**Kick-off memo: three-thread industrial overlock head**

Knitwear plants are replacing worn overlock heads on tables they mean to keep. They want a single-needle, three-thread industrial overlock sewing machine that trims the cloth and overcasts its edge in one pass. We supply the head only. Table, motor and thread stand stay.

**Volume and cost.** 1,200 heads a year, in monthly batches. Works cost is to stay under 900 euros.

**Who makes it.** We are a small sewing machine works with four fitters. Tooling must pay for itself within two years at this volume.

**Sewing**
- 6,000 stitches a minute, all shift.
- Seam width between 2.5 and 4 mm.
- Stitch length adjustable from 1.5 to 3.5 mm.
- Knits must be gathered up to 1.5:1 and stretched to 0.85:1 at a middling stitch length, adjustable without opening the machine.
- The foot presses with a force between 20 and 50 N, adjustable, and lifts at least 4.5 mm above the work surface at the needle.

**Fitting the table**
- Within 450 mm long, 300 mm deep and 250 mm high. One person must be able to lift it into place: 24 kg at most.
- The plants' cloth trays stand 110 mm above the table, so the work surface must be at 110 mm, within 2 mm.
- The motor hangs below. Its V-belt, section Z to ISO 4183, comes up at the right-hand end.
- A pedal chain comes up behind the head and lifts the foot. Lifting may take 150 N at most, and the head must not tip at that pull.
- Nothing may be bolted to the table.

**Oil and lint**
- No hand oiling during a shift. The head holds at least 200 ml of oil, and the operator can see the level while seated.
- No oil may reach the cloth. Lint is everywhere, and trimmings must fall clear of the mechanism.

# The design

## What 6,000 stitches a minute means

One turn of the main shaft makes one stitch, so everything moves at 100 Hz (628 rad/s). A piece sliding ±17 mm sees 628² × 0.017 = 6,700 m/s², or 6.7 N per gram. Inertia therefore sets the loads, well ahead of cloth and thread. The other load cases are the pedal chain's 150 N at the rear and the belt's pull at the right.

## Choices that fix the layout

| Question | Taken | Rejected, and why |
|---|---|---|
| Needle | curved, on a rocking arm | Straight needle bar: raised point at 123 mm, plus about 35 of needle, 10 of clamp, 30 of guide and 25 of stroke, reaches 223 mm. Only 27 is left under the 250 limit for drive and cover, and an oiled bar slides over the cloth |
| Upper looper | bar that only slides | Bar that also turns in a cam sleeve: a special bushing and bar. The cost limit decides for two identical bars; the looper's head swells to the rear instead |
| Feed | one rocker, two blocks in one slot | An eccentric for each feed: another throw, and no adjustment from outside |
| Bed | cast iron | Aluminium: lighter, but weight is all that holds the head down |
| Oil | splash and two pumps | Splash alone: the feed lies outside the oil chamber |

The crankshaft runs from left to right. The feed sits in an open well at the left, the rods in a closed oil chamber, then a fan, and the pulley outside. A wall 23 mm thick parts well and chamber. The needle and knife shafts pass through it with O-rings, the looper bars with rod seals.

## Motions from one shaft

| Motion | Throw / lever, mm | Result |
|---|---|---|
| Needle | 5.2 / 16 | ±19°; 26.5 mm of arc at radius 40 |
| Lower looper | 7 / 21, fork arm 38 | 27 mm stroke |
| Upper looper | 4.25 / 25, fork arm 97.5 | 34 mm stroke |
| Upper knife | 1.3 / 28 | ±2.7°; 7 mm at the blade |
| Feed rocker | 1.53 / 28 | ±3.1° |

The looper rods end in sockets round 12 mm balls, because their levers rock across the shaft. I estimate 950 N on the upper ball. Its 7 mm stud stands 6.8 mm out of the lever: 950 × 6.8 / (π × 7³/32) = 192 MPa. This reverses 100 times a second, and the press fit acts as a notch where the stud enters the lever, so its fatigue strength there must be worked out before release. If it falls short, the stud must be thicker.

The crankshaft's webs are 30 mm across and pass through the bed's 32 mm bore. The counterweights have a radius of 26 and would not, so they are screwed on inside. About 700 g mm of upright unbalance remains. On a 21 kg head that is 700 / 21,000 = 0.03 mm of movement, left to the rubber feet. These give a natural frequency of about 19 Hz, far below 100.

## Stitch length and gathering

The rocker carries a slotted segment. A block further from its axis gives a longer stroke. The main block stands between about 13.4 and 32.2 mm, which gives 13.4 × 2 × 1.53/28 = 1.46 to 32.2 × 2 × 1.53/28 = 3.52 mm. Lifting also tilts the feed bars, which moves the teeth by 1.4/64 × 55 = 1.2 mm a quarter turn out of step. They rise through the plate and sink again at the same tilt, so this cancels out of the stitch, and I expect about 1.5 to 3.5 mm. The setting fork meets the bed before the stitch gets shorter, so the throw has to be small: 1.8 would give 1.7 at the short end. The long end then needs the full reach, as a block at 29.5 would give only 3.2. The fork's notch is cut deep enough to clear the nut there. Both ends must be tested, as they have hardly anything to spare.

The front block reaches from 13.6 to 36 mm. A middling stitch of 2.5 mm puts the main block at 2.5 × 28 / (2 × 1.53) = 22.9, and the range is 0.59:1 to 1.57:1. A knurled knob sets it from outside.

## Foot, chain and tipping

The presser spring's rate is 8.9 N/mm. Squeezed by 6.5 mm it gives 58 N, which the arm turns into 58 × 63/127 = 29 N at the foot. The lifter's return spring adds 19 × 24/127 = 3.6 N, which makes 32. One turn of the adjusting screw changes that by 4.4 N.

Lifting takes (77 × 63 + 23 × 24) / 57 = 95 N at the chain, or about 110 with weight and friction. With the adjusting screw fully down, the spring pushes 22 N harder and adds 22 × 63/57 = 24 N. That makes about 135, close enough to 150 that friction must be worked out and the pull measured at this setting. One rear foot stands well back to resist that pull. I estimate that the head tips at 260 N. That pull falls in step with mass, so a 12 kg head would tip at the pedal's 150 N. This is the case for iron.

## Keeping oil in and lint out

The sump measures about 108 × 131 mm, so 15.7 mm of oil is some 220 ml. Dippers on the rod caps splash it. One pump fills a drip tube over the feed; the other empties the pan underneath. A folded shield roofs the feed, a sloping guard leads trimmings down the front, and a float shows the level in a round window.

## Pieces and processes at 1,200 a year

| Pieces | Material | Process | What it asks |
|---|---|---|---|
| Bed | cast iron | sand cast, milled, bored | draft, stock on faces, bores in line |
| Top cover, cloth plate | aluminium A356 | gravity die cast | even walls, open underside |
| Crankshaft | 42CrMo4 | turned from bar, hardened, ground | throws that split rods fit |
| Connecting rods | phosphor bronze | investment cast, bored | bronze runs on the pins, without shells |
| Drive, looper and lifter levers; arms, dogs, loopers, foot | 42CrMo4 | investment cast, milled | round inside corners |
| Needle, knife and rock shafts; looper bars | 42CrMo4 | bright bar, hardened, ground | plain diameters |
| Feed bars and links | 42CrMo4 | laser cut from ground flat | one thickness |
| Pressed bushings | phosphor bronze | turned, reamed | lead-in for pressing |
| Knives | tool steel O1 | laser cut, hardened, ground | a bevel that a wheel reaches |
| Chip, cloth and foot guards; oil shield, tension shelf | steel DC01 | laser cut, folded | holes clear of bends |
| Eye shield | clear polycarbonate | milled from sheet, folded hot | a bend as wide as the sheet is thick |
| Feet; tension knobs | nitrile; acetal | moulded | small, simple moulds |

Patterns and wax dies suit monthly batches. Repeated pieces serve the cost limit: one rod cap for four rods, one bar and bushing for both loopers, one feed bar for both feeds.

**Bought:** 6201 ball bearing, curved needle of system 154, seals, O-rings, dowels, screws, sight glass, filters and hose.

## Building it

1. Press bushings, seals and window into the painted bed.
2. Slide in the crankshaft from the right; add counterweights, inner bearing, fan, ball bearing and pulley.
3. Fit needle and knife drives, then loopers and their levers.
4. Fit feed, oil lines, shield and feed controls.
5. Fit support, knives, dogs, needle arm and throat plate, and time them.
6. Fit the presser, close the bottom, push in the feet.
7. Add top cover, tensions, chip guard, eye shield and cloth plate.

## Check against the brief

A broken needle can fly at the operator, and unguarded, fingers could reach a running one. A clear shield, 2 mm thick, therefore stands in front of the foot, held by the chip guard's screws. At the top of the stroke the needle's thin part begins 133 mm above the table and 39 behind the shield. A piece must fly up at more than 53° to pass over the shield's edge at 185, and I take a seated operator's eyes to lie at about 45°. The lower edge hangs 6 mm above the work surface, which lets in what fits under the raised foot, but not a finger. On the left, the plate that holds down the foot's heel runs forward beside the needle and keeps fingers out there. From above, behind the shield, a hand can still reach down to the needle. This hazard stays open: a guard over that gap must be drawn before release.

| Target | Verdict |
|---|---|
| 6,000 stitches a minute, all shift | not shown: the ball stud's fatigue strength is to be worked out, then a full shift tested |
| Seam 2.5 to 4 mm | met: 3.2 |
| Stitch 1.5 to 3.5 mm | 1.46 to 3.52 worked out, with hardly anything to spare; to be tested |
| Gather 1.5:1, stretch 0.85:1 | 1.57 and 0.59 worked out; to be tested |
| Foot force 20 to 50 N | met: 32 as set, about 28 to 43 by the adjusting screw |
| Lift 4.5 mm at the needle | met: 1.0 + 127 × sin 2° = 5.4 |
| Chain 150 N, no tipping | about 110 as set and 135 at the highest foot force, tips at about 260; to be tested |
| 450 × 300 × 250 mm | met: 393 × 259 × 227 |
| 24 kg | met: 21 |
| Surface at 110 ± 2 mm | met: 110, less about 0.7 under its own weight |
| Belt section Z | met: groove 8.5 mm wide at 56 diameter, 34° between its flanks, to ISO 4183 |
| Nothing bolted to the table | met: stands loose on four rubber feet |
| 200 ml, level visible | met: about 220 at mid-window |
| No hand oiling, no oil on cloth, trimmings clear | to be tested |
| 900 euros | not costed, which must be done before release; shared pieces and the plain upper bar serve it |
| 1,200 a year, tooling paid back in two | processes chosen for it; payback not costed, nor the hours of four fitters worked out: both are due before release too |

**Weak spots I accept**
- The hinged foot's heel can hang to about 2.7 mm above the plate when raised.
- The throat plate's support has no dowel and is set to the needle by the fitter.
- Tension knobs hold by spring friction, without a detent.
- The lower looper's point is thin, and there is no needle guard in front.
- The eye shield is fixed, so the needle is threaded from the left, behind it, with the foot swung out.
- The pulley's end screw has a right-hand thread; a set screw on a flat carries the torque.
- Pump output and the soundness of the castings must be proved on the first batch.

design.py (build123d, millimetres) builds the pieces and their assembly, and ends with product, the parts list, where each made piece names the folder of its shop programs. Part 1 of 4:

FILE: design.py
"""Single-needle, three-thread industrial overlock head with differential feed."""
from collections import namedtuple
from functools import cache
from math import asin, atan2, copysign, cos, degrees, dist, radians, sin, sqrt, tan

from build123d import *


# Bed. Pairs are (y, z) unless the name says otherwise.
SOLE, DECK, PILLAR, CREASE, PAD = 22, 60, 79, 105, 149
SIDE_X, RIB_X, WALL_X, END_X = 9, 92, 120, 322
FRONT_Y, WELL_Y, REAR_Y, DRAFT = 24, 44, 177.5, 1.2
WINDOW = (151, 128)  # x, z
FLOAT = (WINDOW[0], 31)  # x, y
PIVOT, PLATE_SWING = (24, 164), 49.7  # x, y of the cloth plate's hinge, and how far it opens
REST, REST_Z = (44, 45), 104  # x, y and z of the pad by which the shut cloth plate leans on the support
HATCH = (142, 250, 38, 156)  # x and y of the opening under the top cover
FEET = [(-6, 35), (-6, 134), (338, 35), (258, 210)]  # the last stands clear of the belt, and well back against the pull of the lifter chain
FOOT_H, BOTTOM_T = 17, 4
GASKET_SHEET, GASKET_T = 1.2, 1  # as cut, and as squeezed
BOTTOM_SCREWS = [(x, y) for x in (22, 72, 124, 200, 258, 310) for y in (29.5, 172.5)] + [(x, y) for x in (130, 258) for y in (78, 125)]
PAN, PAN_DEPTH, PAN_T, CLINCH_HOLE = (18, 84, 94, 148), 6, 1, 5.4  # x and y of its opening
PAN_SCREWS = [(x, y) for x in (28, 74) for y in (PAN[2] - 9, PAN[3] + 9)]
COVER_SCREWS = [(x, y) for x in (137, 258) for y in (33, 94, 155)]
COVER_Z, COVER_TOP, COVER_SEAT, RECESS_X = PAD + GASKET_T, 192, 180, 127
FILLER, TOWER = (200, 137), (76, 129)  # x, y
DRAIN, SEAL_T = (225, REAR_Y - 2.5, 31), 1  # seat of the drain plug in the rear wall

# Shafts along x
CRANK, NEEDLE_AXIS, KNIFE_AXIS = (94, 64), (102, 100), (126, 124)
ROCK, CONTROL, GUIDE, LIFTER = (150, 33), (112, 33), (158, 88), (192, 136)
SHAFT_D, JOURNAL_D, TAIL_D, WEB_D, PLAY, FINE, TIGHT = 10, 14, 16, 30, 0.05, 0.03, 0.02
HUB_R, HUB_T, EYE_R, PIN_D = 8.5, 8, 6, 6
BUSH_X, BUSH_L, THRUST, OIL_HOLE = 113, 30, 0.2, 22
MAIN_BUSH_X, MAIN_BUSH_L, ROCK_BUSH_X, INNER_X, SPOT_X = 84, 20, 10.8, 268, 255
SEAL_X, SEAL_W, WICK_AT, WICK_SLOPE = 119.8, 3, 7, 28

# Oil lines and the shield over the feed
OIL_LINE, PICKUP, PIPE_D, PIPE_R, HOSE_R, HOSE_GRIP = (149, 88), (132, 27), 4, 8, 12, 7
OIL_LINE_X, PICKUP_X, PICKUP_MOUTH, PAN_DRAIN = (27, 175), (68, 152), 14, (36, 121)
RIB_TOP, RIB_SCREWS, SHIELD_TAB = 99, [(98.5, 153), (98.5, 165)], (45.5, 96)  # z of the shield's seat, x and y of its screws there, x and z of the one in the support

# Stitch-forming parts
PLATE_Z, THROAT_T, NEEDLE_X, SEAM = 110, 2.4, 82, 3.2
NEEDLE_R, NEEDLE_RISE, NEEDLE_ARC = 40, 12.7, 31.5
KNIFE_X, KNIFE_T, KNIFE_SLANT, HOLDER = NEEDLE_X + SEAM, 1.5, 30, (39.8, 84)
LOWER_BLADE, LOWER_BAR, UPPER_Y = (63.3, 103.5), (74.5, 99), 64.7
UPPER_TIP, UPPER_SLOPE = (NEEDLE_X - 4.5, PLATE_Z + 12.8), 45  # x, z at the top of its stroke
BAR_D, BAR_PIN, BAR_BUSH_L, UPPER_REACH, UPPER_CROOK, UPPER_SEAT = 8, 75, 27, 27.5, 3, 65.3
LOWER_PIVOT, LOWER_ARM, LOWER_BALL = (172, 137), 38, 21  # x, z, and the arms of fork and ball
UPPER_PIVOT, UPPER_ARM, UPPER_BALL = (233, 109.5), 97.5, 25
BALL_D, LEVER_Y, LEVER_BOSS = 12, (58, 102), 20

# Each throw of the crankshaft: x of its middle, eccentricity, angle with the needle up, length of its rod
Throw = namedtuple("Throw", "x e angle rod")
KNIFE, NEEDLE = Throw(155.5, 1.3, 218, 62), Throw(172, 5.2, 234, 33.5)
LOWER, UPPER = Throw(192.4, 7, 77, 73), Throw(208.2, 4.25, 160, 45.5)
FEED, LIFT = Throw(53.3, 1.53, 90, 56), Throw(72.05, 0.7, 90, 0)
THROW_W, ROD_T, CAP_H, CAP_SCREW, BALL_SCREW, KNIFE_SKEW = 10, 8, 8, 10.7, 9.5, 35
NEEDLE_CRANK, DRIVE_LEVER = 16, 28

# Feed
BAR_X, BAR_T, BLOCK, TOOTH, TOOTH_H, DOG_RISE = (67, 72.1), 5, 18, 1.6, 0.7, 1
LINK_X, LINK_T, LINK_PIN, STROKE_R = (62.6, 77.5), 4, (72, 56), 20
ROWS, CHAIN_ROW, ROW_W, DOG_PAD = (71.5, 78), (83, 73.2), 2.6, 3.5  # the chaining row: x, first y
MAIN_TEETH, DIFF_TEETH = (70, 9), (45, 7)  # first y, number
MAIN_DOG_SCREW, DIFF_DOG_SCREW = (83, 79), (56.5, 79)
SUPPORT_Y, SUPPORT_SCREWS, THROAT_SCREWS = (28, 62.5), [(38.5, 34), (60, 34)], [(60, 36), (60, 54)]

# Feed controls
STITCH, STITCH_TURNS = (30, 47), (-4, 2.5)  # x, z of the stitch screw, and its turns from the longest stitch to the shortest
POINTER, LOCK_R, SCALE_R, DIFF_RANGE = 112, 41, 65, (-10, 21)
SCALE_SCREWS = [(66, 52), (162, 52)]
ROD_SLOPE, ROD_RISE, ROD_OFF, EARS = 18, 21.5, 8, (-63, 45)  # the regulating rod: its slope, how far it lies from the control shaft and from the bed, and its two ears along it

# Presser and tensions
ARM_TOP, FOOT_HINGE, TOWER_TOP = 143, (65, 116), 194
FOOT_DROP, FOOT_LIFT, FOOT_TILT = -0.41, 2, (-4.7, 2.9)  # degrees: the arm down to the throat plate and lifted, and the foot on its hinge
DOWN_STOP = (197.3, 103.5)  # holds the swung-out foot just under the level of the throat plate
RELEASE_STOP, RELEASE_LIFT, RELEASE_NECK = 186, 4.5, 6.6
SHELF_Z, FRAME_Y, FRAME_T, EYELET_T = 170, 200, 4, 2
POSTS = [(120 + 47.5 * k, 185) for k in (-1, 0, 1)]
DISC_Z, LIP_Y, LIP_EYES = SHELF_Z + 5.5, 165, (91, 99, 107)  # x of the eyes for lower looper, upper looper and needle
TUBE_X, TUBE_FOOT, TUBE_SLOPE, TUBE_GAP, TUBE_L = 116.5, (67, 112), 68, 13, 40
SPACERS, FRAME_SCREWS = [(134, 179), (153, 179)], [(96, 161), (176, 161)]
LATCH_PIN, LATCH_SCREWS = (51.2, 70), [(25.5, 65), (25.5, 74)]
GUARD_SCREWS, CHUTE_SCREW = [(31, 124), (31, 143)], (82, 32)
FENCE_SCREWS, EYELET_SCREWS = [(94, 145), (94, 200)], [(77, 158), (89, 158), (148, 158), (160, 158)]

X, Y, Z = Vector(1, 0, 0), Vector(0, 1, 0), Vector(0, 0, 1)
CUT, KEEP = Mode.SUBTRACT, Mode.INTERSECT
PITCH = {2: 0.4, 2.5: 0.45, 3: 0.5, 4: 0.7, 5: 0.8, 5.5: 0.5, 6: 1, 8: 1.25, 10: 1, 16: 2}
Bore = namedtuple("Bore", "kind d depth at along", defaults=[-Z])  # kind: drill, ream, tap, flat or sink


def polar(r, angle, centre=(0, 0)):
    return centre[0] + r * cos(radians(angle)), centre[1] + r * sin(radians(angle))


def bearing(a, b):
    return degrees(atan2(b[1] - a[1], b[0] - a[0]))


def crank_pin(throw):
    return polar(throw.e, throw.angle, CRANK)


def wrist(throw, axis, arm, hand=-1):
    """Where the rod of a throw meets a lever of length arm."""
    pin = crank_pin(throw)
    span = dist(pin, axis)
    along = (throw.rod**2 - arm**2 + span**2) / (2 * span)
    return polar(throw.rod, bearing(pin, axis) + hand * degrees(atan2(sqrt(throw.rod**2 - along**2), along)), pin)


def ball_height(throw):
    y, z = crank_pin(throw)
    return z + sqrt(throw.rod**2 - (y - CRANK[0]) ** 2)


def shape(*corners, mode=Mode.ADD):
    """Sketches a polygon; a third number rounds that corner."""
    face = Face(Wire.make_polygon([c[:2] for c in corners]))
    for x, y, r in (c for c in corners if len(c) == 3):
        face = face.fillet_2d(r, [face.vertices().sort_by_distance((x, y, 0))[0]])
    add(face, mode=mode)


def prism(plane, start, end, *corners, taper=0, mode=Mode.ADD):
    """Extrudes a polygon from start to end along the plane's normal."""
    with BuildSketch(plane.offset(start)) as section:
        shape(*corners)
    return extrude(section.sketch, abs(end - start), plane.z_dir * (1 if end > start else -1), taper=taper, mode=mode)


def rect(x0, x1, y0, y1, *r):
    return [(x0, y0, *r), (x1, y0, *r), (x1, y1, *r), (x0, y1, *r)]


def block(x0, x1, y0, y1, z0, z1, mode=Mode.ADD):
    return prism(Plane.XY, z0, z1, *rect(x0, x1, y0, y1), mode=mode)


def boss(d, start, end, at=(0, 0), plane=Plane.XY, taper=0, mode=Mode.ADD):
    with BuildSketch(plane.offset(start)) as section, Locations(at):
        Circle(d / 2)
    return extrude(section.sketch, abs(end - start), plane.z_dir * (1 if end > start else -1), taper=taper, mode=mode)


def lathe(*corners):
    """Revolves a half section of (radius, z) corners about z."""
    with BuildSketch(Plane.XZ) as section:
        shape(*corners)
    revolve(section.sketch, Axis.Z)


def strip(plane, start, end, t, r, *corners):
    """Sheet of thickness t, bent to an inside radius r along a centre line."""
    with BuildSketch(plane.offset(start)) as section:
        with BuildLine():
            FilletPolyline(*corners, radius=r + t / 2)
        trace(line_width=t)
    extrude(section.sketch, end - start, plane.z_dir)


def pipe(bore, outside, r, *corners):
    """A tube or hose, bent to a radius r along a centre line."""
    with BuildPart() as p:
        with BuildLine() as path:
            FilletPolyline(*corners, radius=r)
        with BuildSketch(Plane(corners[0], z_dir=Vector(corners[1]) - Vector(corners[0]))):
            Circle(outside / 2)
            Circle(bore / 2, mode=CUT)
        sweep(path=path.wire())
    return p.part


def pilot(kind, d, depth):
    """Diameter and depth of the drill that comes first; under a tap or reamer it runs on a little."""
    if kind == "tap":
        return d - PITCH[d], depth + 2 * PITCH[d]
    return (round(d - 0.2, 1), depth + 0.5) if kind == "ream" else (d, depth)


def bored(body, *bores, blank=None, **cuts):
    """The body with its holes. It keeps its blank and the cuts that were taken from that."""
    with BuildPart() as p:
        add(body)
        holes = []
        for kind, d, depth, at, along in bores:
            plane = Plane(at, z_dir=along)
            holes.append(boss(d, 0, depth, plane=plane, taper=45 * (kind == "sink"), mode=Mode.PRIVATE))
            if kind in ("tap", "ream"):
                small, deeper = pilot(kind, d, depth)
                holes.append(boss(small, depth, deeper, plane=plane, mode=Mode.PRIVATE))
        if holes:
            add(holes, mode=CUT)
    piece = p.part
    piece.blank, piece.bores, piece.cuts = blank or body, bores, cuts
    return piece


def thread_eye(at, along, t):
    """A hole through sheet, countersunk on both sides so that the thread meets no edge."""
    return [Bore(kind, d, depth, tuple(Vector(at) + along * start), way) for start, way in ((0, along), (t, -along)) for kind, d, depth in (("drill", 2, t + 0.5), ("sink", 3, 0.5))]


SIDE, FRONT = Plane.YZ, Plane((0, 0, 0), x_dir=X, z_dir=-Y)  # sketches in (y, z) along x, and in (x, z) along -y


# ---- Bed and covers
BELLY = [(4, 44), (-5, CREASE), (10, 146, 2), (175, 146, 4), (REAR_Y + 1, CREASE), (REAR_Y - 0.5, 44)]
ROOM = [(35, 10), (35, 51, 3), (13, 53, 4), (4, CREASE, 20), (16, 138, 4), (166, 138, 4), (169, CREASE, 20), (166, 10)]
CHUTE = [(FRONT_Y, 40), (46, 106)]
UPPER_WAY = Vector(cos(radians(UPPER_SLOPE)), 0, -sin(radians(UPPER_SLOPE)))
UPPER_TOP = Vector(UPPER_TIP[0], UPPER_Y, UPPER_TIP[1]) + UPPER_WAY.cross(Y) * UPPER_CROOK  # on the bar's axis, abreast of the point
WICK_WAY, WICK_TOP = Vector(cos(radians(WICK_SLOPE)), 0, -sin(radians(WICK_SLOPE))), Vector(MAIN_BUSH_X + WICK_AT, CRANK[0], CRANK[1] - JOURNAL_D / 2)
# Oil that runs down the walls is led to these points on top of the bushings
OIL_WAY, OILED = (-X - Z).normalized(), [(130.5, CRANK[0], CRANK[1] + 10), *[(x + OIL_HOLE, y, z + 7) for x, (y, z) in ((BUSH_X, NEEDLE_AXIS), (BUSH_X, KNIFE_AXIS))]]
DEEP_BORES = [  # for the oil lines, the left bushing of the rock shaft and the oil shield
    Bore("drill", PIPE_D + 0.2, 18, (RIB_X - 2, *OIL_LINE), X),
    Bore("drill", PIPE_D + 0.1, 26, (117.5, *OIL_LINE), X),
    Bore("drill", PIPE_D + 0.1, 26, (143.5, *PICKUP), -X),
    Bore("drill", 4, PILLAR - ROCK[1] - 6, (ROCK_BUSH_X + OIL_HOLE, ROCK[0], PILLAR)),
    *[Bore("tap", 3, 5.5, (*at, RIB_TOP)) for at in RIB_SCREWS],
]
TUBES = SIDE.offset(TUBE_X).location * Pos(*TUBE_FOOT) * Rot(0, 0, TUBE_SLOPE - 90)
TUBE_SCREWS = [(TUBE_GAP / 2, 17), (TUBE_GAP / 2, 25)]
SHIELD_SCREWS = [polar(35, a) for a in (90, 210, 330)]


@cache
def bed_outside():
    """The outer form of the casting, with stock on top and underneath."""
    with BuildPart() as p:
        prism(SIDE, 110, 330, *BELLY)
        prism(FRONT, -190, 10, (WALL_X + 0.5, 40), (324.5, 40), (326, CREASE), (324.5, 150), (WALL_X, 150), (WALL_X - 1, CREASE), mode=KEEP)
        prism(Plane.XY, 146, PAD + 2, *rect(122, 306, 16, 172, 3), taper=DRAFT)
        prism(Plane.XY, PILLAR + 2, SOLE - 2, *rect(SIDE_X - 3, 324, FRONT_Y - 2, REAR_Y + 0.2, 12), taper=DRAFT)
        boss(42, 46, SOLE - 2, FLOAT, taper=DRAFT)  # the well of the float
        prism(Plane.XY, 45, SOLE - 2, *rect(193, 216, 6, 40, 2), taper=10)
        prism(FRONT, -170, -210, (WALL_X + 0.5, 75), (159.5, 75), (161, CREASE), (160, PAD + 2), (WALL_X, PAD + 2), (WALL_X - 1, CREASE))  # lug for the lifter
        prism(SIDE, 110, 170, (REAR_Y, 74), (204, 101), (204.2, CREASE), (203, PAD + 3), (215, PAD + 3), (215, 74), mode=CUT)
        prism(SIDE, 110, 128, (-10, 134), (22, 134, 2), (22.5, 152), (-10, 152), mode=CUT)
    return p.part


@cache
def crank_chamber():
    """The room for rods, levers and oil."""
    with BuildPart() as p:
        prism(SIDE, 130, HATCH[1], *ROOM)
        prism(Plane.XY, 130, 165, *rect(*HATCH, 6))
        boss(24, 10, 60, FLOAT)
        prism(Plane.XY, 0, 170, *rect(100, HATCH[0], 54, 180, 4), mode=CUT)
        for at in (LOWER_PIVOT, UPPER_PIVOT):
            boss(LEVER_BOSS, 0, -LEVER_Y[0] - 1, at, FRONT, mode=CUT)
        boss(30, 0, -19, WINDOW, FRONT, mode=CUT)
        prism(Plane.XY, 118, 150, (120, 0), (140, 0), (140, 24), (143, 28), (143, 40, 3), (120, 40), mode=CUT)  # keeps the screw holes out of the oil
        boss(24, 55, UPPER_SEAT + BAR_BUSH_L, plane=Plane(UPPER_TOP, z_dir=UPPER_WAY), mode=CUT)
    return p.part


@cache
def fan_chamber():
    """Open underneath, where the air leaves."""
    with BuildPart() as p:
        prism(SIDE, 266, 313, *ROOM)
        fillet(p.faces().filter_by(Plane.YZ).edges().filter_by(lambda edge: edge.center().Z > 11), 2.5)
    return p.part


@cache
def feed_well():
    """All that is free round the feed, inside and above the low walls."""
    with BuildPart() as p:
        prism(Plane.XY, 10, 130, (17, WELL_Y, 4), (WALL_X - 1, WELL_Y), (WALL_X - 1, 168), (39, 168, 4), (39, 136, 4), (17, 136, 4))
        prism(SIDE, -10, WALL_X - 1, (10, DECK + 2), (150, DECK + 2, 3), (150, PILLAR + 2), (190, PILLAR + 2), (190, 130), (10, 130))
        prism(SIDE, -10, 20, (78, 50, 4), (110, 50, 4), (112, 70), (76, 70))
        prism(SIDE, 74, WALL_X - 1, (10, CHUTE[0][1]), *CHUTE, (10, CHUTE[1][1]))
        prism(SIDE, RIB_X - 1, RIB_X + 14, (76, 0), (76, 80, 10), (144, 80, 5), (146, RIB_TOP + 2, 5), (172, RIB_TOP + 2, 5), (176, 0), mode=CUT)  # bearing rib
    return p.part

@cache
def make_bed():
    with BuildPart() as casting:
        add(bed_outside())
        prism(SIDE, RIB_X - 1, RIB_X + 14, (144, 70), (144, 80), (146, RIB_TOP + 2, 5), (172, RIB_TOP + 2, 5), (175, 70))
        add([crank_chamber(), fan_chamber(), feed_well()], mode=CUT)
    with BuildPart() as p:
        add(casting.part)
        cuts = dict(
            sole=block(0, 330, 0, 210, 0, SOLE, CUT),
            pad=block(0, 330, 0, 210, PAD, 160, CUT),
            left_face=block(0, SIDE_X, 0, 210, 0, 100, CUT),
            deck=block(0, 86, 12, 52, DECK, 70, CUT),
            pillar=block(0, 46, 142, 186, PILLAR, 90, CUT),
            shield_seat=block(84, 113, 140, 178, RIB_TOP, RIB_TOP + 4, CUT),
            pickup_notch=block(84, 113, PICKUP[0] - 3, PICKUP[0] + 3, SOLE, PICKUP[1] + 3, CUT),
            guard_seat=prism(SIDE, 110, WALL_X, *rect(18, 50, 110, 160, 6.5), mode=CUT),
            tube_seat=prism(SIDE, 110, WALL_X, *rect(62, 100, 115, 145, 6.5), mode=CUT),
            chute_seat=prism(FRONT, -10, -FRONT_Y, *rect(72, 118.5, 10, 52, 6.5), mode=CUT),
            **{name: block(x - 16.5, x + 16.5, LEVER_Y[0] - THRUST, 78, z - 12, PAD, CUT) for name, (x, z) in (("lower_thrust_face", LOWER_PIVOT), ("upper_thrust_face", UPPER_PIVOT))},
            flange_seat=boss(82, END_X, 330, CRANK, SIDE, mode=CUT),
            housing_bore=boss(60, 310, END_X, CRANK, SIDE, mode=CUT),
            bearing_bore=boss(32, 245, 270, CRANK, SIDE, mode=CUT),
        )
    return bored(
        p.part,
        *[Bore("tap", 4, 10, (*at, SOLE), Z) for at in BOTTOM_SCREWS],
        *[b for at in SUPPORT_SCREWS for b in (Bore("drill", 5.5, 40, (*at, SOLE), Z), Bore("flat", 10, 11, (*at, SOLE), Z))],
        *[Bore("tap", 4, 13, (*at, PAD)) for at in COVER_SCREWS],
        *[Bore("tap", 5, 12, (*at, PAD)) for at in SPACERS],
        Bore("tap", 6, 13, (*PIVOT, PILLAR)),
        Bore("drill", 2.5, 13, (*FLOAT, PAD)),
        *[Bore("tap", 4, 10, (SIDE_X, *at), X) for at in SCALE_SCREWS],
        *[Bore("tap", 4, 9, (WALL_X, *at), X) for at in GUARD_SCREWS],
        *[Bore("tap", 3, 8, (TUBES * Pos(*at, WALL_X - TUBE_X)).position, X) for at in TUBE_SCREWS],
        Bore("ream", 20, 56, (144, *CRANK), -X),
        Bore("ream", 5, 58.5, WICK_TOP + WICK_WAY * 60, -WICK_WAY),
        *DEEP_BORES,
        *[Bore("drill", 3, 20, Vector(at) - OIL_WAY * 19, OIL_WAY) for at in OILED],
        Bore("drill", 5.5, 14, (SPOT_X, CRANK[0], SOLE), Z),
        Bore("tap", 5, 14, (SPOT_X, CRANK[0], SOLE + 14), Z),
        Bore("ream", PIN_D - 0.015, 8.5, (161, *DOWN_STOP), -X),  # less tight than in steel, which iron wouldn't bear
        *[Bore("ream", 14, 27, (117, *at), X) for at in (NEEDLE_AXIS, KNIFE_AXIS)],
        Bore("ream", 14, 45, (117, *LIFTER), X),
        Bore("ream", 12, 27, (117, *LOWER_BAR), X),
        Bore("ream", 14, 99, (SIDE_X, *ROCK), X),
        Bore("ream", SHAFT_D, 99, (SIDE_X, *CONTROL), X),
        Bore("flat", 12, 3, (RIB_X - 3, *GUIDE), X),
        Bore("tap", 6, 16.5, (RIB_X, *GUIDE), X),
        Bore("flat", 25, 12, (WINDOW[0], -3, WINDOW[1]), Y),
        Bore("ream", 20, 11, (WINDOW[0], 9, WINDOW[1]), Y),
        Bore("flat", 12, 3, (STITCH[0], FRONT_Y - 3, STITCH[1]), Y),
        Bore("tap", 6, 22, (STITCH[0], FRONT_Y, STITCH[1]), Y),
        Bore("tap", 4, 10, (CHUTE_SCREW[0], FRONT_Y, CHUTE_SCREW[1]), Y),
        Bore("flat", 16, 4, Vector(DRAIN) + Y * 4, -Y),
        Bore("tap", 10, 11, DRAIN, -Y),
        *[Bore("ream", 12, 26, (x, 180, z), -Y) for x, z in (LOWER_PIVOT, UPPER_PIVOT)],
        *[Bore("ream", SHAFT_D, 14, (x, LEVER_Y[0] + 2, z), -Y) for x, z in (LOWER_PIVOT, UPPER_PIVOT)],
        *[Bore("tap", 4, 7, (x, LEVER_Y[0] - 5, z + LEVER_BOSS / 2)) for x, z in (LOWER_PIVOT, UPPER_PIVOT)],
        *[Bore("tap", 4, 11, (END_X, CRANK[0] + y, CRANK[1] + z), -X) for y, z in SHIELD_SCREWS],
        Bore("ream", 12, 50, UPPER_TOP + UPPER_WAY * 48, UPPER_WAY),
        blank=casting.part, **cuts,
    )


def sole_outline():
    shape((SIDE_X, FRONT_Y - 1, 9), (323, FRONT_Y - 1, 10), (323, REAR_Y, 10), (SIDE_X, REAR_Y, 9))
    shape((120, 30), (124, FRONT_Y - 1), (143, 10, 15), (159, 10, 15), (178, FRONT_Y - 1), (182, 30))
    with Locations(BOTTOM_SCREWS):
        Circle(2.25, mode=CUT)
    with Locations(SUPPORT_SCREWS):  # a key reaches these with the sump shut
        Circle(5.5, mode=CUT)
    x, y = SUPPORT_SCREWS[0]
    shape(*rect(x - 5.5, x + 5.5, 10, y), mode=CUT)

def make_bottom_cover():
    with BuildPart() as p:
        with BuildSketch():
            with Locations([(x + (9 if x < 0 else -9), y) for x, y in FEET[:3]]):
                SlotOverall(38, 20)
            with Locations((FEET[3][0], FEET[3][1] - 20)):
                SlotOverall(70, 30, rotation=90)
            sole_outline()
            shape(*rect(*PAN, 6), mode=CUT)
            with Locations(FEET):
                Circle(4, mode=CUT)
            with Locations((289, 100)), GridLocations(14, 0, 3, 1):
                SlotOverall(110, 8, rotation=90, mode=CUT)  # air outlet
        extrude(amount=BOTTOM_T)
    return bored(p.part, *[Bore("tap", 4, 5.5, (*at, BOTTOM_T)) for at in PAN_SCREWS])


def pan_flange():
    shape(*rect(PAN[0] - 9, PAN[1] + 9, PAN[2] - 16, PAN[3] + 16, 8))
    with Locations(PAN_SCREWS):
        Circle(2.25, mode=CUT)


def pan_bowl(wall):
    """The bowl of the oil pan from outside, or from inside a wall."""
    inset = 3 + wall * sqrt(2)  # the walls slope at 45 degrees
    with BuildPart() as p:
        prism(Plane.XY, 0, -PAN_DEPTH + wall, *rect(PAN[0] + inset, PAN[1] - inset, PAN[2] + inset, PAN[3] - inset, 15 - inset), taper=45)
        fillet(p.edges().group_by(Axis.Z)[0], 5 - wall)
        block(PAN[0] - 20, PAN[1] + 20, PAN[2] - 26, PAN[3] + 26, wall - PAN_T, 10)
        fillet(p.faces().filter_by(Plane.XY).sort_by(Axis.Z)[1].inner_wires()[0].edges(), 3 + wall)
    return p.part


def make_oil_pan():  # gathers what drips from the feed, for the return pump; a spanner reaches the drain screw in its floor from the left
    with BuildPart() as p:
        with BuildSketch():
            pan_flange()
        extrude(amount=-PAN_DEPTH - 1)
        add(pan_bowl(0), mode=KEEP)
        add(pan_bowl(PAN_T), mode=CUT)
        boss(CLINCH_HOLE, -PAN_DEPTH, 0, PAN_DRAIN, mode=CUT)
    return p.part


def make_pan_gasket():
    with BuildPart() as p:
        with BuildSketch():
            pan_flange()
            shape(*rect(*PAN, 6), mode=CUT)
        extrude(amount=GASKET_SHEET)
    return p.part


def make_bottom_gasket():
    with BuildPart() as p:
        with BuildSketch():
            sole_outline()
            for window in (rect(18, 118, 44, 166, 4), rect(143, 250, 35, 166, 4), rect(266, 313, 35, 166, 4)):
                shape(*window, mode=CUT)
            with Locations(FLOAT):
                Circle(12, mode=CUT)
        extrude(amount=GASKET_SHEET)
    return p.part


def make_isolator():  # 60 Shore A
    top = FOOT_H + BOTTOM_T  # a barb buttons it into the bottom cover
    with BuildPart() as p:
        lathe((6, 0), (17, 0), (17, 2, 1), (12, 5, 2), (9.5, FOOT_H, 2), (4, FOOT_H), (4, top), (4.8, top), (3, top + 3), (0, top + 3), (0, 11), (4.5, 11, 2))
    return p.part


COVER_LEFT = [(124, COVER_Z), (122.5, COVER_TOP)]  # x, z


def cover_room():
    base = COVER_Z - 1
    with BuildPart() as room:
        prism(FRONT, -10, -180, (131, base), (299.5, base), (281, 183, 3), (200, 188, 300), (132.5, 188, 3))
        prism(SIDE, 120, 310, (22, base), (27.6, 189), (160.5, 189), (163, base), mode=KEEP)
        fillet(room.edges().filter_by(lambda edge: edge.center().Z > base + 1 and abs(edge.center().Y - CRANK[0]) > 60), 2)
        for x, y in COVER_SCREWS:  # bosses, run into the nearest walls
            front, rear = (5 if y < 50 else y - 11 if y > 150 else y - 7), (180 if y > 150 else y + 7)
            prism(Plane.XY, 190, base, *rect(120 if x < 200 else x - 7, x + 7, front, rear, 5), taper=2, mode=CUT)
        prism(Plane.XY, 190, base, *rect(120, 138, 64, 94, 3), taper=2, mode=CUT)  # behind the screws of the needle eyelet
        boss(22, 190, 183, FILLER, taper=3, mode=CUT)
    return room.part


def make_top_cover():
    base, (tx, ty) = COVER_Z - 1, TOWER
    with BuildPart() as panel:  # raised for the maker's name
        prism(FRONT, -10, -30, (127, base), (301, base), (281, 184.5, 2), (200, 189, 300), (127, 189, 1))
        prism(SIDE, 120, 310, (17.2, base), (23.2, COVER_TOP), (26, COVER_TOP), (20, base), mode=KEEP)
    with BuildPart() as casting:
        prism(FRONT, -10, -180, (COVER_LEFT[0][0], base), (304.5, base), (283, 187, 3), (200, COVER_TOP, 300), COVER_LEFT[1])
        prism(SIDE, 120, 310, (18, base), (24, COVER_TOP, 2), (164.5, COVER_TOP, 2), (167, base), mode=KEEP)
        add(panel.part)
        prism(Plane.XY, COVER_TOP, 175, *rect(80, 126, 119, 141), taper=2)
        prism(Plane.XY, 175, COVER_TOP - 4.5, *rect(92, 119, 124, 136, 3), taper=3, mode=CUT)
        with BuildSketch(Plane.XY.offset(COVER_TOP)):
            shape(*rect(tx - 12, tx + 12, ty - 19, ty + 19, 2))
        with BuildSketch(Plane.XY.offset(COVER_Z + 1)):
            shape(*rect(tx - 10, tx + 10, ty - 21 + 3, ty + 7 + 3, 2))
        loft()
        boss(23, COVER_TOP, TOWER_TOP + 1, TOWER, taper=3)
        add(cover_room(), mode=CUT)
    with BuildPart() as p:
        add(casting.part)
        cuts = dict(
            joint_face=block(100, 310, 0, 180, 140, COVER_Z, CUT),
            tower_top=block(50, 100, 100, 160, TOWER_TOP, 200, CUT),
            tower_slot=block(tx - 3, tx + 3, 100, 155, COVER_Z, 164, CUT),
            eyelet_seat=prism(Plane.XY, COVER_Z, 168, *rect(110, RECESS_X, 50, 180, 6.5), mode=CUT),
        )
    return bored(
        p.part,
        *[b for at in COVER_SCREWS for b in (Bore("drill", 4.5, 44, (*at, COVER_TOP + 1)), Bore("flat", 8, COVER_TOP + 1 - COVER_SEAT, (*at, COVER_TOP + 1)))],
        Bore("flat", 16, 3, (*FILLER, COVER_TOP + 1)),
        Bore("tap", 10, 9, (*FILLER, COVER_TOP - 2)),
        Bore("ream", 10, 44, (*TOWER, TOWER_TOP)),
        Bore("tap", 16, 26.5, (*TOWER, TOWER_TOP)),
        Bore("tap", 3, 6, (tx - 13, ty, RELEASE_STOP), X),
        *[Bore("tap", 3, 5.5, (RECESS_X, *at), X) for at in EYELET_SCREWS],
        blank=casting.part, **cuts,
    )


def make_top_gasket():
    with BuildPart() as p:
        with BuildSketch():
            shape(*rect(123, 305, 17, 168.5, 3))
            shape(*rect(HATCH[0] + 1, HATCH[1], 26, HATCH[3], 6), mode=CUT)
            with Locations(COVER_SCREWS):
                Circle(2.25, mode=CUT)
        extrude(amount=GASKET_SHEET)
    return p.part


def make_float():  # carries the oil level marker behind the window
    with BuildPart() as p:
        boss(20, 0, 12)
    return bored(p.part, Bore("drill", 2.05, 13, (0, 0, 12)))


def make_float_rod():
    with BuildPart() as p:
        boss(2, 0, 132)
    return p.part


def make_float_marker():
    with BuildPart() as p:
        boss(6, 0, 4)
    return bored(p.part, Bore("drill", 2.05, 5, (0, 0, 4)))


THROAT_EDGE = [(52, 27.5), (52, 77), (81, 106)]  # x, y of the edges that the cloth plate meets


def make_cloth_plate():
    skirt, under = 58, PLATE_Z - 5
    with BuildPart() as room:
        prism(Plane.XY, under, skirt - 1, *rect(6.5, 130, 6.5, 208.5, 3), taper=-1.5)
        fillet(room.edges().group_by(Axis.Z)[-1], 2)
        boss(24, under, PILLAR - 1, PIVOT, taper=3, mode=CUT)
        boss(10, under, REST_Z - 0.5, REST, taper=3, mode=CUT)
        prism(Plane.XY, under, 50, *rect(-5, 8.3, 17, 34), taper=1.5, mode=CUT)  # seat of the latch spring
    with BuildPart() as casting:
        prism(Plane.XY, PLATE_Z, skirt, (0, 0, 8), (76, 0), (76, THROAT_EDGE[0][1] - 0.5), (THROAT_EDGE[0][0], THROAT_EDGE[0][1] - 0.5), THROAT_EDGE[1], (80.5, 106), (98, 131), (98, 215, 4), (0, 215, 8), taper=2)
        fillet(casting.edges().group_by(Axis.Z)[-1].filter_by(lambda e: min(e.center().X, e.center().Y, 215 - e.center().Y) < 3), 1.2)
        add(room.part, mode=CUT)
        prism(SIDE, -5, 12, (41, 50), (48, 100, 7), (174, 85, 5), (181, 50), mode=CUT)  # opening over the feed controls
        prism(FRONT, -200, -220, (42, 50), (46, under), (110, under), (110, 50), mode=CUT)
    with BuildPart() as p:
        add(casting.part)
        seat = block(6, 20, 10, 41, 57, 80, CUT)
    return bored(
        p.part,
        Bore("flat", 25, 2.1, (*PIVOT, PILLAR - 2), Z),
        Bore("flat", 12, 1, (*REST, REST_Z - 1), Z),
        Bore("ream", 8, 33, (*PIVOT, PLATE_Z)),
        Bore("flat", 14, 6.1, (*PIVOT, PLATE_Z)),
        *[Bore("tap", 3, 6, (*at, PLATE_Z)) for at in FENCE_SCREWS],
        *[Bore("tap", 3, 7, (0, *at), X) for at in LATCH_SCREWS],
        blank=casting.part, latch_seat=seat,
    )


def make_latch_spring():
    with BuildPart() as p:
        strip(Plane.XY, 61.5, 77.5, 0.6, 2.5, (6.3, 31), (6.3, 17), (50, 17), (58.5, 25.5), (65, 19))
        for at in LATCH_SCREWS:
            boss(3.4, 0, 8, at, SIDE, mode=CUT)
    return p.part


def make_fabric_guard():
    with BuildPart() as p:
        strip(FRONT, -212, -134, 1, 1, (86, 123), (86, PLATE_Z + 0.5), (98, PLATE_Z + 0.5))
        prism(SIDE, 80, 90, (130, 117), (146, 124), (130, 124), mode=CUT)
        for at in FENCE_SCREWS:
            boss(3.4, 100, 120, at, mode=CUT)
    return p.part


def make_chip_guard():
    t, (low, high) = 1, CHUTE
    with BuildPart() as p:
        strip(SIDE, 74.5, 116.5, t, t, (FRONT_Y - t / 2, 25), (FRONT_Y - t / 2, low[1] + 3), (high[0] - 1.5, high[1] + 3), (high[0] - 1.5, PAD))
        prism(FRONT, 0, -60, (70, 44), (76, 44), (90, 58), (90, 104), (98, 114), (98, 160), (70, 160), mode=CUT)
        strip(Plane.XY, 116, PAD, t, t, (110, high[0] - 1.5), (WALL_X - t / 2, high[0] - 1.5), (WALL_X - t / 2, 25))
        prism(SIDE, 115, 125, (20, 110), (20, 130), (25, 130), (25, 116, 6), (35, 116), (35, 110), mode=CUT)
        for at in GUARD_SCREWS:
            boss(4.5, 115, 125, at, SIDE, mode=CUT)
        boss(4.5, -20, -30, CHUTE_SCREW, FRONT, mode=CUT)
    return p.part


EYE_SHIELD_T = 2


def make_eye_shield():  # clear, and so low in front of the foot that it keeps fingers out as well
    t, y = EYE_SHIELD_T, 38.5
    x = WALL_X - 1 - t / 2  # its flange lies on that of the chip guard
    with BuildPart() as p:
        strip(Plane.XY, PLATE_Z + 6, 185, t, t, (58, y), (x, y), (x, 25))
        fillet(p.edges().filter_by(Axis.Y).group_by(Axis.X)[0], 6)
        for at in GUARD_SCREWS:
            boss(4.5, 115, 125, at, SIDE, mode=CUT)
    return p.part


# ---- Crankshaft and drive end
CRANK_ENDS, WEBS, BEARING_X = (FEED.x - ROD_T / 2, 362), (BUSH_X + BUSH_L + 0.3, 220), 320
LIFT_X = (BAR_X[0] - 0.1, BAR_X[1] + BAR_T + 0.2)
FAN_X, FAN_SCREW, PULLEY_SCREW = 270, 6, 26
RETAINER_SCREWS = [polar(20.5, a) for a in (90, 210, 330)]
WEIGHT_X = [(a.x + b.x) / 2 for a, b in ((NEEDLE, LOWER), (LOWER, UPPER))]
WEIGHT_R, WEIGHT_T, WEIGHT_ARC, WEIGHT_ANGLE, WEIGHT_SEAT = 26, 6, 170, 297, 21.5  # together 850 g mm, against the turning part of the unbalance

# Two plunger pumps in the inner bearing. An eccentric groove of the crankshaft carries oil round from the inlet, and a sprung plunger wipes it into the outlet.
# Each moves 30 mm3 a turn. One fills the oil tube from the sump, and a quarter of that drips on the feed; the other draws the pan dry and empties into the sump.
PUMPS = RETURN_X, SUPPLY_X = 226, 236
PLUNGER_AT, INLET_AT, OUTLET_AT, CAM_R, CAM_E = -55, -90, -20, 7.95, 0.2
PLUNGER_D, PLUNGER_L, PLUNGER_ROOM = 3, 8, 0.4  # the room on each side takes the tolerances along the shaft and its end float
PUMP_CAMS = [(2 * (CAM_R - CAM_E), x - PLUNGER_D / 2 - PLUNGER_ROOM, x + PLUNGER_D / 2 + PLUNGER_ROOM) for x in PUMPS]  # diameter and ends
# Cups, nipples and intake tube screw in by their hexagons (M5.5 x 0.5, with sealant); unscrewed, they let the bearing and the crankshaft out.
PORT_M, PORT_HEX, PORT_BORE, PORT_SEAT, PORT_L, CUP_L = 5.5, 7, 2.5, 15.4, 4, 3  # the seat's radius, and the threads' lengths
CUP_FLOOR, NIPPLE_END, INTAKE_END = 24.5, 25, 38.5  # from the shaft's axis
INNER_D, SPOT_D, SPOT_SCREW_L = 32 - FINE, 5, 8  # the spot screw's length is taken to the foot of its cone


def make_crankshaft():
    journal, tail, web = (JOURNAL_D - PLAY) / 2, (TAIL_D - PLAY) / 2, WEB_D / 2
    with BuildPart() as turned:
        lathe((0, CRANK_ENDS[0]), (journal, CRANK_ENDS[0]), (journal, WEBS[0]), (web, WEBS[0]), (web, WEBS[1]), (tail, WEBS[1]), (tail, BEARING_X), (6, BEARING_X), (6, CRANK_ENDS[1]), (0, CRANK_ENDS[1]))
    with BuildPart() as p:
        add(turned.part)
        for throw, d, start, end in crank_pins():
            boss(WEB_D + 2, start, end, mode=CUT)
            boss(d, start, end, polar(throw.e, throw.angle))
        for d, start, end in PUMP_CAMS:
            boss(WEB_D, start, end, mode=CUT)
            boss(d, start, end, polar(CAM_E, PLUNGER_AT))
        fan, pulley = [block(-12, 12, -10, y, z - 5, z + 5, CUT) for y, z in ((1 - tail, FAN_X + FAN_SCREW), (-5, BEARING_X + 10 + PULLEY_SCREW))]
    gallery = polar(FEED.e, FEED.angle)  # takes the wick's oil from the left journal to the lift block and the feed rod
    return bored(
        p.part,
        Bore("tap", 5, 13, (0, 0, CRANK_ENDS[1])),
        Bore("drill", 4, WICK_TOP.X + 1.5 - CRANK_ENDS[0], (*gallery, CRANK_ENDS[0]), Z),
        *[Bore("drill", 1.5, 5, (0, journal, x), -Y) for x in (WICK_TOP.X, LIFT.x, FEED.x + 5)],
        *[Bore("tap", 3, 7, (*polar(web, WEIGHT_ANGLE), x), -Vector(polar(1, WEIGHT_ANGLE))) for x in WEIGHT_X],
        blank=turned.part, flat_for_the_fan=fan, flat_for_the_pulley=pulley,
    )


def crank_pins():
    """Each off-centre journal: its throw, diameter and ends."""
    return [(FEED, 8 - PLAY, CRANK_ENDS[0], LIFT_X[0]), (LIFT, 12 - PLAY, *LIFT_X), *[(t, JOURNAL_D - PLAY, t.x - THROW_W / 2, t.x + THROW_W / 2) for t in (KNIFE, NEEDLE, LOWER, UPPER)]]

def make_counterweight():  # saddles a web, and is screwed on once the shaft is in the bed
    with BuildPart() as p:
        with BuildSketch():
            Circle(WEIGHT_R)
            Circle(WEB_D / 2, mode=CUT)
            shape((0, 0), *[polar(40, WEIGHT_ARC * k / 2) for k in (-1, 0, 1)], mode=KEEP)
            shape(*rect(WEIGHT_SEAT, 30, -3.5, 3.5, 0.5), mode=CUT)
        extrude(amount=WEIGHT_T / 2, both=True)
    return bored(p.part, Bore("drill", 3.2, 8, (WEIGHT_SEAT, 0, 0), -X))


def make_bushing(bore, outside, length, *oil_holes):  # drawn as pressed in: it is reamed larger by what the press fit takes back
    r = outside / 2 + 0.025
    with BuildPart() as p:
        lathe((0, 0), (r, 0), (r, length - 1), (r - 0.3, length), (0, length))
    return bored(p.part, Bore("ream", bore, length + 1, (0, 0, length)), *oil_holes)


def make_crank_bushing():  # the slanting hole takes the wick in the left one, and splashed oil in the right one
    way = Vector(0, -WICK_WAY.Z, WICK_WAY.X)
    return make_bushing(JOURNAL_D, 20, MAIN_BUSH_L, Bore("drill", 4.2, 17, Vector(0, JOURNAL_D / 2, WICK_AT) + way * 12, -way))


def make_shaft_bushing():
    return make_bushing(SHAFT_D, 14, BUSH_L, Bore("drill", 3, 4, (0, 7.5, OIL_HOLE), -Y))


def make_looper_bushing():
    return make_bushing(BAR_D, 12, BAR_BUSH_L)


def make_inner_bearing():  # also the body of the pumps; it slides in over the fitted crankshaft, a spot screw locates and holds it, and an O-ring seals it
    r, length = INNER_D / 2, 47
    with BuildPart() as p:
        lathe((0, 0), (r, 0), (r, 5), (14.8, 5), (14.8, 7), (r, 7), (r, length - 0.5), (r - 0.5, length), (0, length))

    def radial(kind, d, floor, x, angle):
        way = Vector(polar(1, 180 - angle))
        return Bore(kind, d, r - floor, tuple(way * r + Z * (INNER_X - x)), -way)

    fittings = [(RETURN_X, INLET_AT, PORT_L), (SUPPLY_X, INLET_AT, PORT_L), (SUPPLY_X, OUTLET_AT, PORT_L), *[(x, PLUNGER_AT, CUP_L) for x in PUMPS]]
    return bored(
        p.part,
        Bore("ream", TAIL_D, length + 1, (0, 0, 0), Z),
        Bore("flat", 22, SEAL_W, (0, 0, 0), Z),
        Bore("drill", 3, 10, (0, 16, OIL_HOLE), -Y),
        radial("drill", 2, r - 3, SPOT_X, -90),
        radial("sink", SPOT_D, r - (SPOT_D - 2) / 2, SPOT_X, -90),
        *[radial("ream", PLUNGER_D + FINE, 6, x, PLUNGER_AT) for x in PUMPS],
        *[radial("drill", PORT_BORE, 6, x, angle) for x in PUMPS for angle in (INLET_AT, OUTLET_AT)],
        *[radial(kind, d, floor, x, angle) for x, angle, reach in fittings for kind, d, floor in (("flat", 8.2, PORT_SEAT), ("tap", PORT_M, PORT_SEAT - reach - 0.75))],
    )


def fitting(reach, height):
    """A relieved thread under a hexagon, whose face at z = 0 seats on the inner bearing."""
    r, root = PORT_M / 2, PORT_M / 2 - 0.35
    lathe((0, -reach), (root, -reach), (r, 0.35 - reach), (r, -1), (root, -1), (root, 0), (0, 0))
    add(ring(0, PORT_HEX, height, 6))


def make_spring_cup():  # over a pump's plunger; the small hole vents it
    floor = CUP_FLOOR - PORT_SEAT
    with BuildPart() as p:
        fitting(CUP_L, floor + 2)
    return bored(p.part, Bore("flat", PLUNGER_D + 0.2, CUP_L + floor, (0, 0, -CUP_L), Z), Bore("drill", 1.5, 3, (0, 0, floor + 2)))


def port(x, angle, r):
    return Vector(x, *polar(r, angle, CRANK))


PIPE_WALL = 0.5
PICKUP_PATH = [(PICKUP_X[1], *PICKUP), (PICKUP_X[0], *PICKUP), (PICKUP_X[0], PICKUP[0], PICKUP_MOUTH)]


def make_nipple(end=NIPPLE_END):
    r, top = PIPE_D / 2, end - PORT_SEAT
    with BuildPart() as p:
        fitting(PORT_L, top - HOSE_GRIP)
        lathe((0, 0), (r, 0), (r, top - 0.8), (r - 0.3, top), (0, top))
    return bored(p.part, Bore("drill", PORT_BORE, PORT_L + top + 0.5, (0, 0, top)))


def make_intake_tube():
    return make_nipple(INTAKE_END)


def make_pickup_tube():
    return pipe(PIPE_D - 2 * PIPE_WALL, PIPE_D, PIPE_R, *PICKUP_PATH)


def make_oil_tube():
    """Drips on both bushings of the rock shaft, the feed rod's wrist, both slot pins and sliding blocks, the segment and the tails of the feed bars."""
    start, end = OIL_LINE_X
    drips = (ROCK_BUSH_X + OIL_HOLE, FEED.x, LINK_X[0], BAR_X[0] - 0.7, LIFT.x, LINK_X[1] + 0.3, LINK_X[1] + LINK_T, 88 + OIL_HOLE)
    bleed = Bore("drill", 2, 1.5, (0, PIPE_D / 2, KNIFE.x - start), -Y)  # plays the rest of the oil on the knife rod
    return bored(ring(PIPE_D - 2 * PIPE_WALL, PIPE_D, end - start), *[Bore("drill", 0.6, 1, (0, -PIPE_D / 2, x - start), Y) for x in drips], bleed)


def make_fan():
    with BuildPart() as p:
        boss(28, 0, 16)
        boss(58, 12, 15)
        with BuildSketch(Plane.XY.offset(15)), PolarLocations(21, 8):
            Rectangle(16, 2.5)
        extrude(amount=22)
    return bored(p.part, Bore("ream", TAIL_D, 17, (0, 0, 16)), Bore("tap", 5, 8, (0, -14, FAN_SCREW), Y))


def make_bearing_housing():
    with BuildPart() as p:
        lathe((13.5, -5), (29.5, -5), (29.97, -4.5), (29.97, 0), (40, 0), (40, 7), (39, 8), (16, 8), (16, -2), (13.5, -2))
    return bored(
        p.part,
        *[Bore("drill", 4.5, 9, (*at, 8)) for at in SHIELD_SCREWS],
        *[Bore("tap", 3, 8, (*at, 8)) for at in RETAINER_SCREWS],
        *[Bore("drill", 7, 14, (*polar(24.5, a + b), 8)) for a in (30, 150, 270) for b in (-20, 20)],  # air inlet
    )


def make_bearing_retainer():
    with BuildPart() as p:
        with BuildSketch():
            Circle(19)
            with Locations(RETAINER_SCREWS):
                Circle(4.5)
                Circle(1.7, mode=CUT)
            Circle(13.5, mode=CUT)
        extrude(amount=2)
    return p.part


def make_pulley():  # the motor, its belt and the belt guard belong to the table
    with BuildPart() as p:  # groove for a V-belt of section Z, ISO 4183
        lathe((0, 0), (9, 0), (9, 6), (30, 6), (30, 8.1), (19, 11.5), (19, 14.5), (30, 17.9), (30, 20), (33, 20), (33, 31), (31, 33), (0, 33))
    return bored(p.part, Bore("ream", 12, 34, (0, 0, 0), Z), Bore("drill", 5.5, 15, (0, -33, PULLEY_SCREW), Y), Bore("tap", 5, 14, (0, -18, PULLEY_SCREW), Y))


# ---- Rods and levers
def half_bearing(way):
    """Half a big end, on one side of the split."""
    with BuildSketch() as section:
        Circle(JOURNAL_D / 2 + 3.5)
        Rectangle(2 * CAP_H, 2 * CAP_SCREW + 7)
        shape(*rect(0, -way * 20, -20, 20), mode=CUT)
    extrude(section.sketch, ROD_T / 2, both=True)


def bolt_holes(x, pitch, along):
    """Two ground shoulder screws pass through the cap into these reamed seats, and keep the halves in register."""
    return [Bore(kind, d, depth, (x, s * pitch, 0), along) for s in (-1, 1) for kind, d, depth in (("ream", 4, 2.5), ("tap", 3, 10.5))]

def make_rod(length, ball, skew=0):  # rod and cap are each bored true to their bolt holes, not as a bolted pair
    shank, end, oil = Plane.XY.rotated((0, 0, -skew)), Vector(polar(length, -skew)), Vector(polar(1, 38))
    with BuildPart() as p:
        half_bearing(1)
        prism(shank, -2.5, 2.5, (8, -5), (length - 4, -3.5), (length - 4, 3.5), (8, 5))
        if ball:
            prism(shank, -3, 3, (length - CAP_H, -13, 1), (length, -13), (length, 13), (length - CAP_H, 13, 1))
            prism(shank, -3, 3, (length - 14, -3.5), (length - CAP_H, -7), (length - CAP_H, 7), (length - 14, 3.5))
        else:
            boss(2 * EYE_R, -ROD_T / 2, ROD_T / 2, (length, 0), shank)
        casting = p.part
        boss(JOURNAL_D, -ROD_T, ROD_T, mode=CUT)
        if ball:
            with Locations(end):
                Sphere(BALL_D / 2, mode=CUT)
    if ball:  # the socket is relieved at the split to hold oil
        small_end = [Bore("flat", BALL_D + 1, 2, end, -X), *bolt_holes(length, BALL_SCREW, -X)]
    else:
        small_end = [Bore("ream", PIN_D + PLAY, 9, end + Z * ROD_T / 2), Bore("drill", 1.5, 4, end + shank.x_dir * EYE_R, -shank.x_dir)]
    return bored(p.part, *bolt_holes(0, CAP_SCREW, X), Bore("drill", 2, 8, oil * 14, -oil), *small_end, blank=casting)


def make_needle_rod():
    return make_rod(NEEDLE.rod, False)


def make_knife_rod():  # split askew, so that its cap dips into the oil
    return make_rod(KNIFE.rod, False, KNIFE_SKEW)


def make_lower_rod():
    return make_rod(LOWER.rod, True)


def make_upper_rod():
    return make_rod(UPPER.rod, True)


def make_rod_cap():
    with BuildPart() as p:
        half_bearing(-1)
        prism(Plane.XY, -2, 2, (-9, -2.5), (-9, 2.5), (-34, 1.5), (-34, -1.5))  # dips and splashes the oil
        casting = p.part
        boss(JOURNAL_D, -ROD_T, ROD_T, mode=CUT)
    return bored(p.part, *[Bore("ream", 4, CAP_H + 1, (0, s * CAP_SCREW, 0), -X) for s in (-1, 1)], blank=casting)


def make_ball_cap():
    with BuildPart() as p:
        block(0, CAP_H, -13, 13, -3, 3)
        casting = p.part
        Sphere(BALL_D / 2, mode=CUT)
    return bored(p.part, *[Bore("ream", 4, CAP_H + 1, (0, s * BALL_SCREW, 0), X) for s in (-1, 1)], Bore("drill", 2, 4, (BALL_D / 2 - 1, 0, 0), X), blank=casting)


STUD_D, STUD_NECK, STUD_L = 7, 6.8, 15.7


def make_ball_stud():
    r, shank = (BALL_D - PLAY) / 2, (STUD_D + FINE) / 2
    with BuildPart() as p:
        with BuildSketch(Plane.XZ) as section:
            Circle(r)
            shape(*rect(-7, 0, -7, 7), mode=CUT)
            shape(*rect(0, 7, 5, 7), mode=CUT)
            shape((0, 0), (shank, 0), (shank, 0.5 - STUD_L), (shank - 0.3, -STUD_L), (0, -STUD_L))
            fillet(section.vertices().sort_by_distance((shank, -r))[0], 1)
        revolve(axis=Axis.Z)
    return p.part


CLAMP_X, LUG, SLIT = -10.5, 6, 1


def clamp_hub():
    boss(2 * HUB_R, 0, HUB_T)
    prism(Plane.XY, 0, HUB_T, (0, -LUG), (0, LUG), (-15, LUG, 1), (-15, -LUG, 1))


def clamped(casting, *bores, **cuts):
    """A lever with its hub reamed, slit and tapped for the clamp screw."""
    with BuildPart() as p:
        add(casting)
        add(list(cuts.values()), mode=CUT)
        block(-16, 0, -SLIT / 2, SLIT / 2, -1, HUB_T + 1, CUT)
    top = (CLAMP_X, LUG, HUB_T / 2)
    return bored(p.part, Bore("ream", SHAFT_D, HUB_T + 1, (0, 0, HUB_T)), Bore("drill", 4.5, LUG, top, -Y), Bore("tap", 4, 2 * LUG + 1.5, top, -Y), *bores, blank=casting, **cuts)


def make_needle_crank():
    with BuildPart() as p:
        clamp_hub()
        block(0, NEEDLE_CRANK, -EYE_R + 1, EYE_R - 1, 0, HUB_T)
        boss(2 * EYE_R, 0, HUB_T, (NEEDLE_CRANK, 0))
    return clamped(p.part, Bore("ream", PIN_D - TIGHT, HUB_T + 1, (NEEDLE_CRANK, 0, HUB_T)))


def make_drive_lever():
    with BuildPart() as p:
        clamp_hub()
        prism(Plane.XY, 1, HUB_T - 1, (-6, 0), (-4, -DRIVE_LEVER), (4, -DRIVE_LEVER), (6, 0))
        boss(2 * EYE_R, 0, HUB_T, (0, -DRIVE_LEVER))
    return clamped(p.part, Bore("ream", PIN_D - TIGHT, HUB_T + 1, (0, -DRIVE_LEVER, HUB_T)))


RING_X, RING_ROOT, RING_W = BUSH_X + 5, 8.3, 1.4  # groove for an O-ring 8 x 1
NEEDLE_SHAFT_X, KNIFE_SHAFT_X = 94, BUSH_X - THRUST - HUB_T


def make_shaft(length, play=PLAY, ring_at=0):
    r = (SHAFT_D - play) / 2
    with BuildPart() as p:
        lathe((0, 0), (r - 0.5, 0), (r, 0.5), (r, length - 0.5), (r - 0.5, length), (0, length))
        if ring_at:
            boss(SHAFT_D, ring_at - RING_W / 2, ring_at + RING_W / 2, mode=CUT)
            boss(RING_ROOT, ring_at - RING_W / 2, ring_at + RING_W / 2)
    return p.part


def make_needle_shaft():
    return make_shaft(73.5, FINE, RING_X - NEEDLE_SHAFT_X)


def make_knife_shaft():
    return make_shaft(46.5, PLAY, RING_X - KNIFE_SHAFT_X)


def make_rock_shaft():
    return make_shaft(108)


def make_collar():
    with BuildPart() as p:
        boss(18, 0, HUB_T)
    return bored(p.part, Bore("ream", SHAFT_D, HUB_T + 1, (0, 0, HUB_T)), Bore("tap", 4, 6, (0, 9, HUB_T / 2), -Y))


# ---- Needle and knives
NEEDLE_Z, ARM_BACK, NEEDLE_SHANK, NEEDLE_HEAD, NEEDLE_HEAD_D, NEEDLE_SCREW_L = 20, 7, 1.5, (39.5, 5), 8, 2.5
PULL_OFF_SCREW, PULL_OFF_Z, PULL_OFF_T, PULL_OFF_EYES = (20, 11), 4, 1.5, [(u, 17) for u in (27, 36, 45)]  # eyes for lower looper, upper looper and needle


def make_needle_arm():  # the needle goes home in a hole of the round head; the set screw on its shank is sunk, clear of the thread
    (u, v), r = NEEDLE_HEAD, NEEDLE_HEAD_D / 2
    with BuildPart() as p:
        clamp_hub()
        prism(Plane.XY, 1, HUB_T - 1, (0, -5), (u, 1.5), (u, ARM_BACK), (0, ARM_BACK))
        boss(2 * r, 0, NEEDLE_Z + 2.8, NEEDLE_HEAD)
        prism(Plane.XY, 0, PULL_OFF_Z, *rect(15, 25, 2, 15, 3))
    return clamped(
        p.part,
        Bore("drill", NEEDLE_SHANK + PLAY, ARM_BACK - v + r, (NEEDLE_R, v - r, NEEDLE_Z), Y),
        Bore("tap", 2.5, u + r - NEEDLE_R, (u + r, v, NEEDLE_Z), -X),
        Bore("tap", 3, PULL_OFF_Z + 1, (*PULL_OFF_SCREW, PULL_OFF_Z)),
    )


def make_pull_off():
    foot = ARM_BACK + PLAY  # lies against the arm, so that one screw holds it
    with BuildPart() as p:
        with BuildSketch():
            shape((15, foot, 1), (27, foot, 1), (33, 13.5, 4), (48.5, 13.5, 3), (48.5, 20.5, 3), (23, 20.5, 4), (15, 14, 4))
            with Locations(PULL_OFF_SCREW):
                Circle(1.7, mode=CUT)
        extrude(amount=PULL_OFF_T)
    return bored(p.part, *[b for at in PULL_OFF_EYES for b in thread_eye((*at, 0), Z, PULL_OFF_T)])


BLADE, BLADE_W, BLADE_SEAT = (74.5, 9), 6.5, BUSH_X - THRUST - KNIFE_X - KNIFE_T
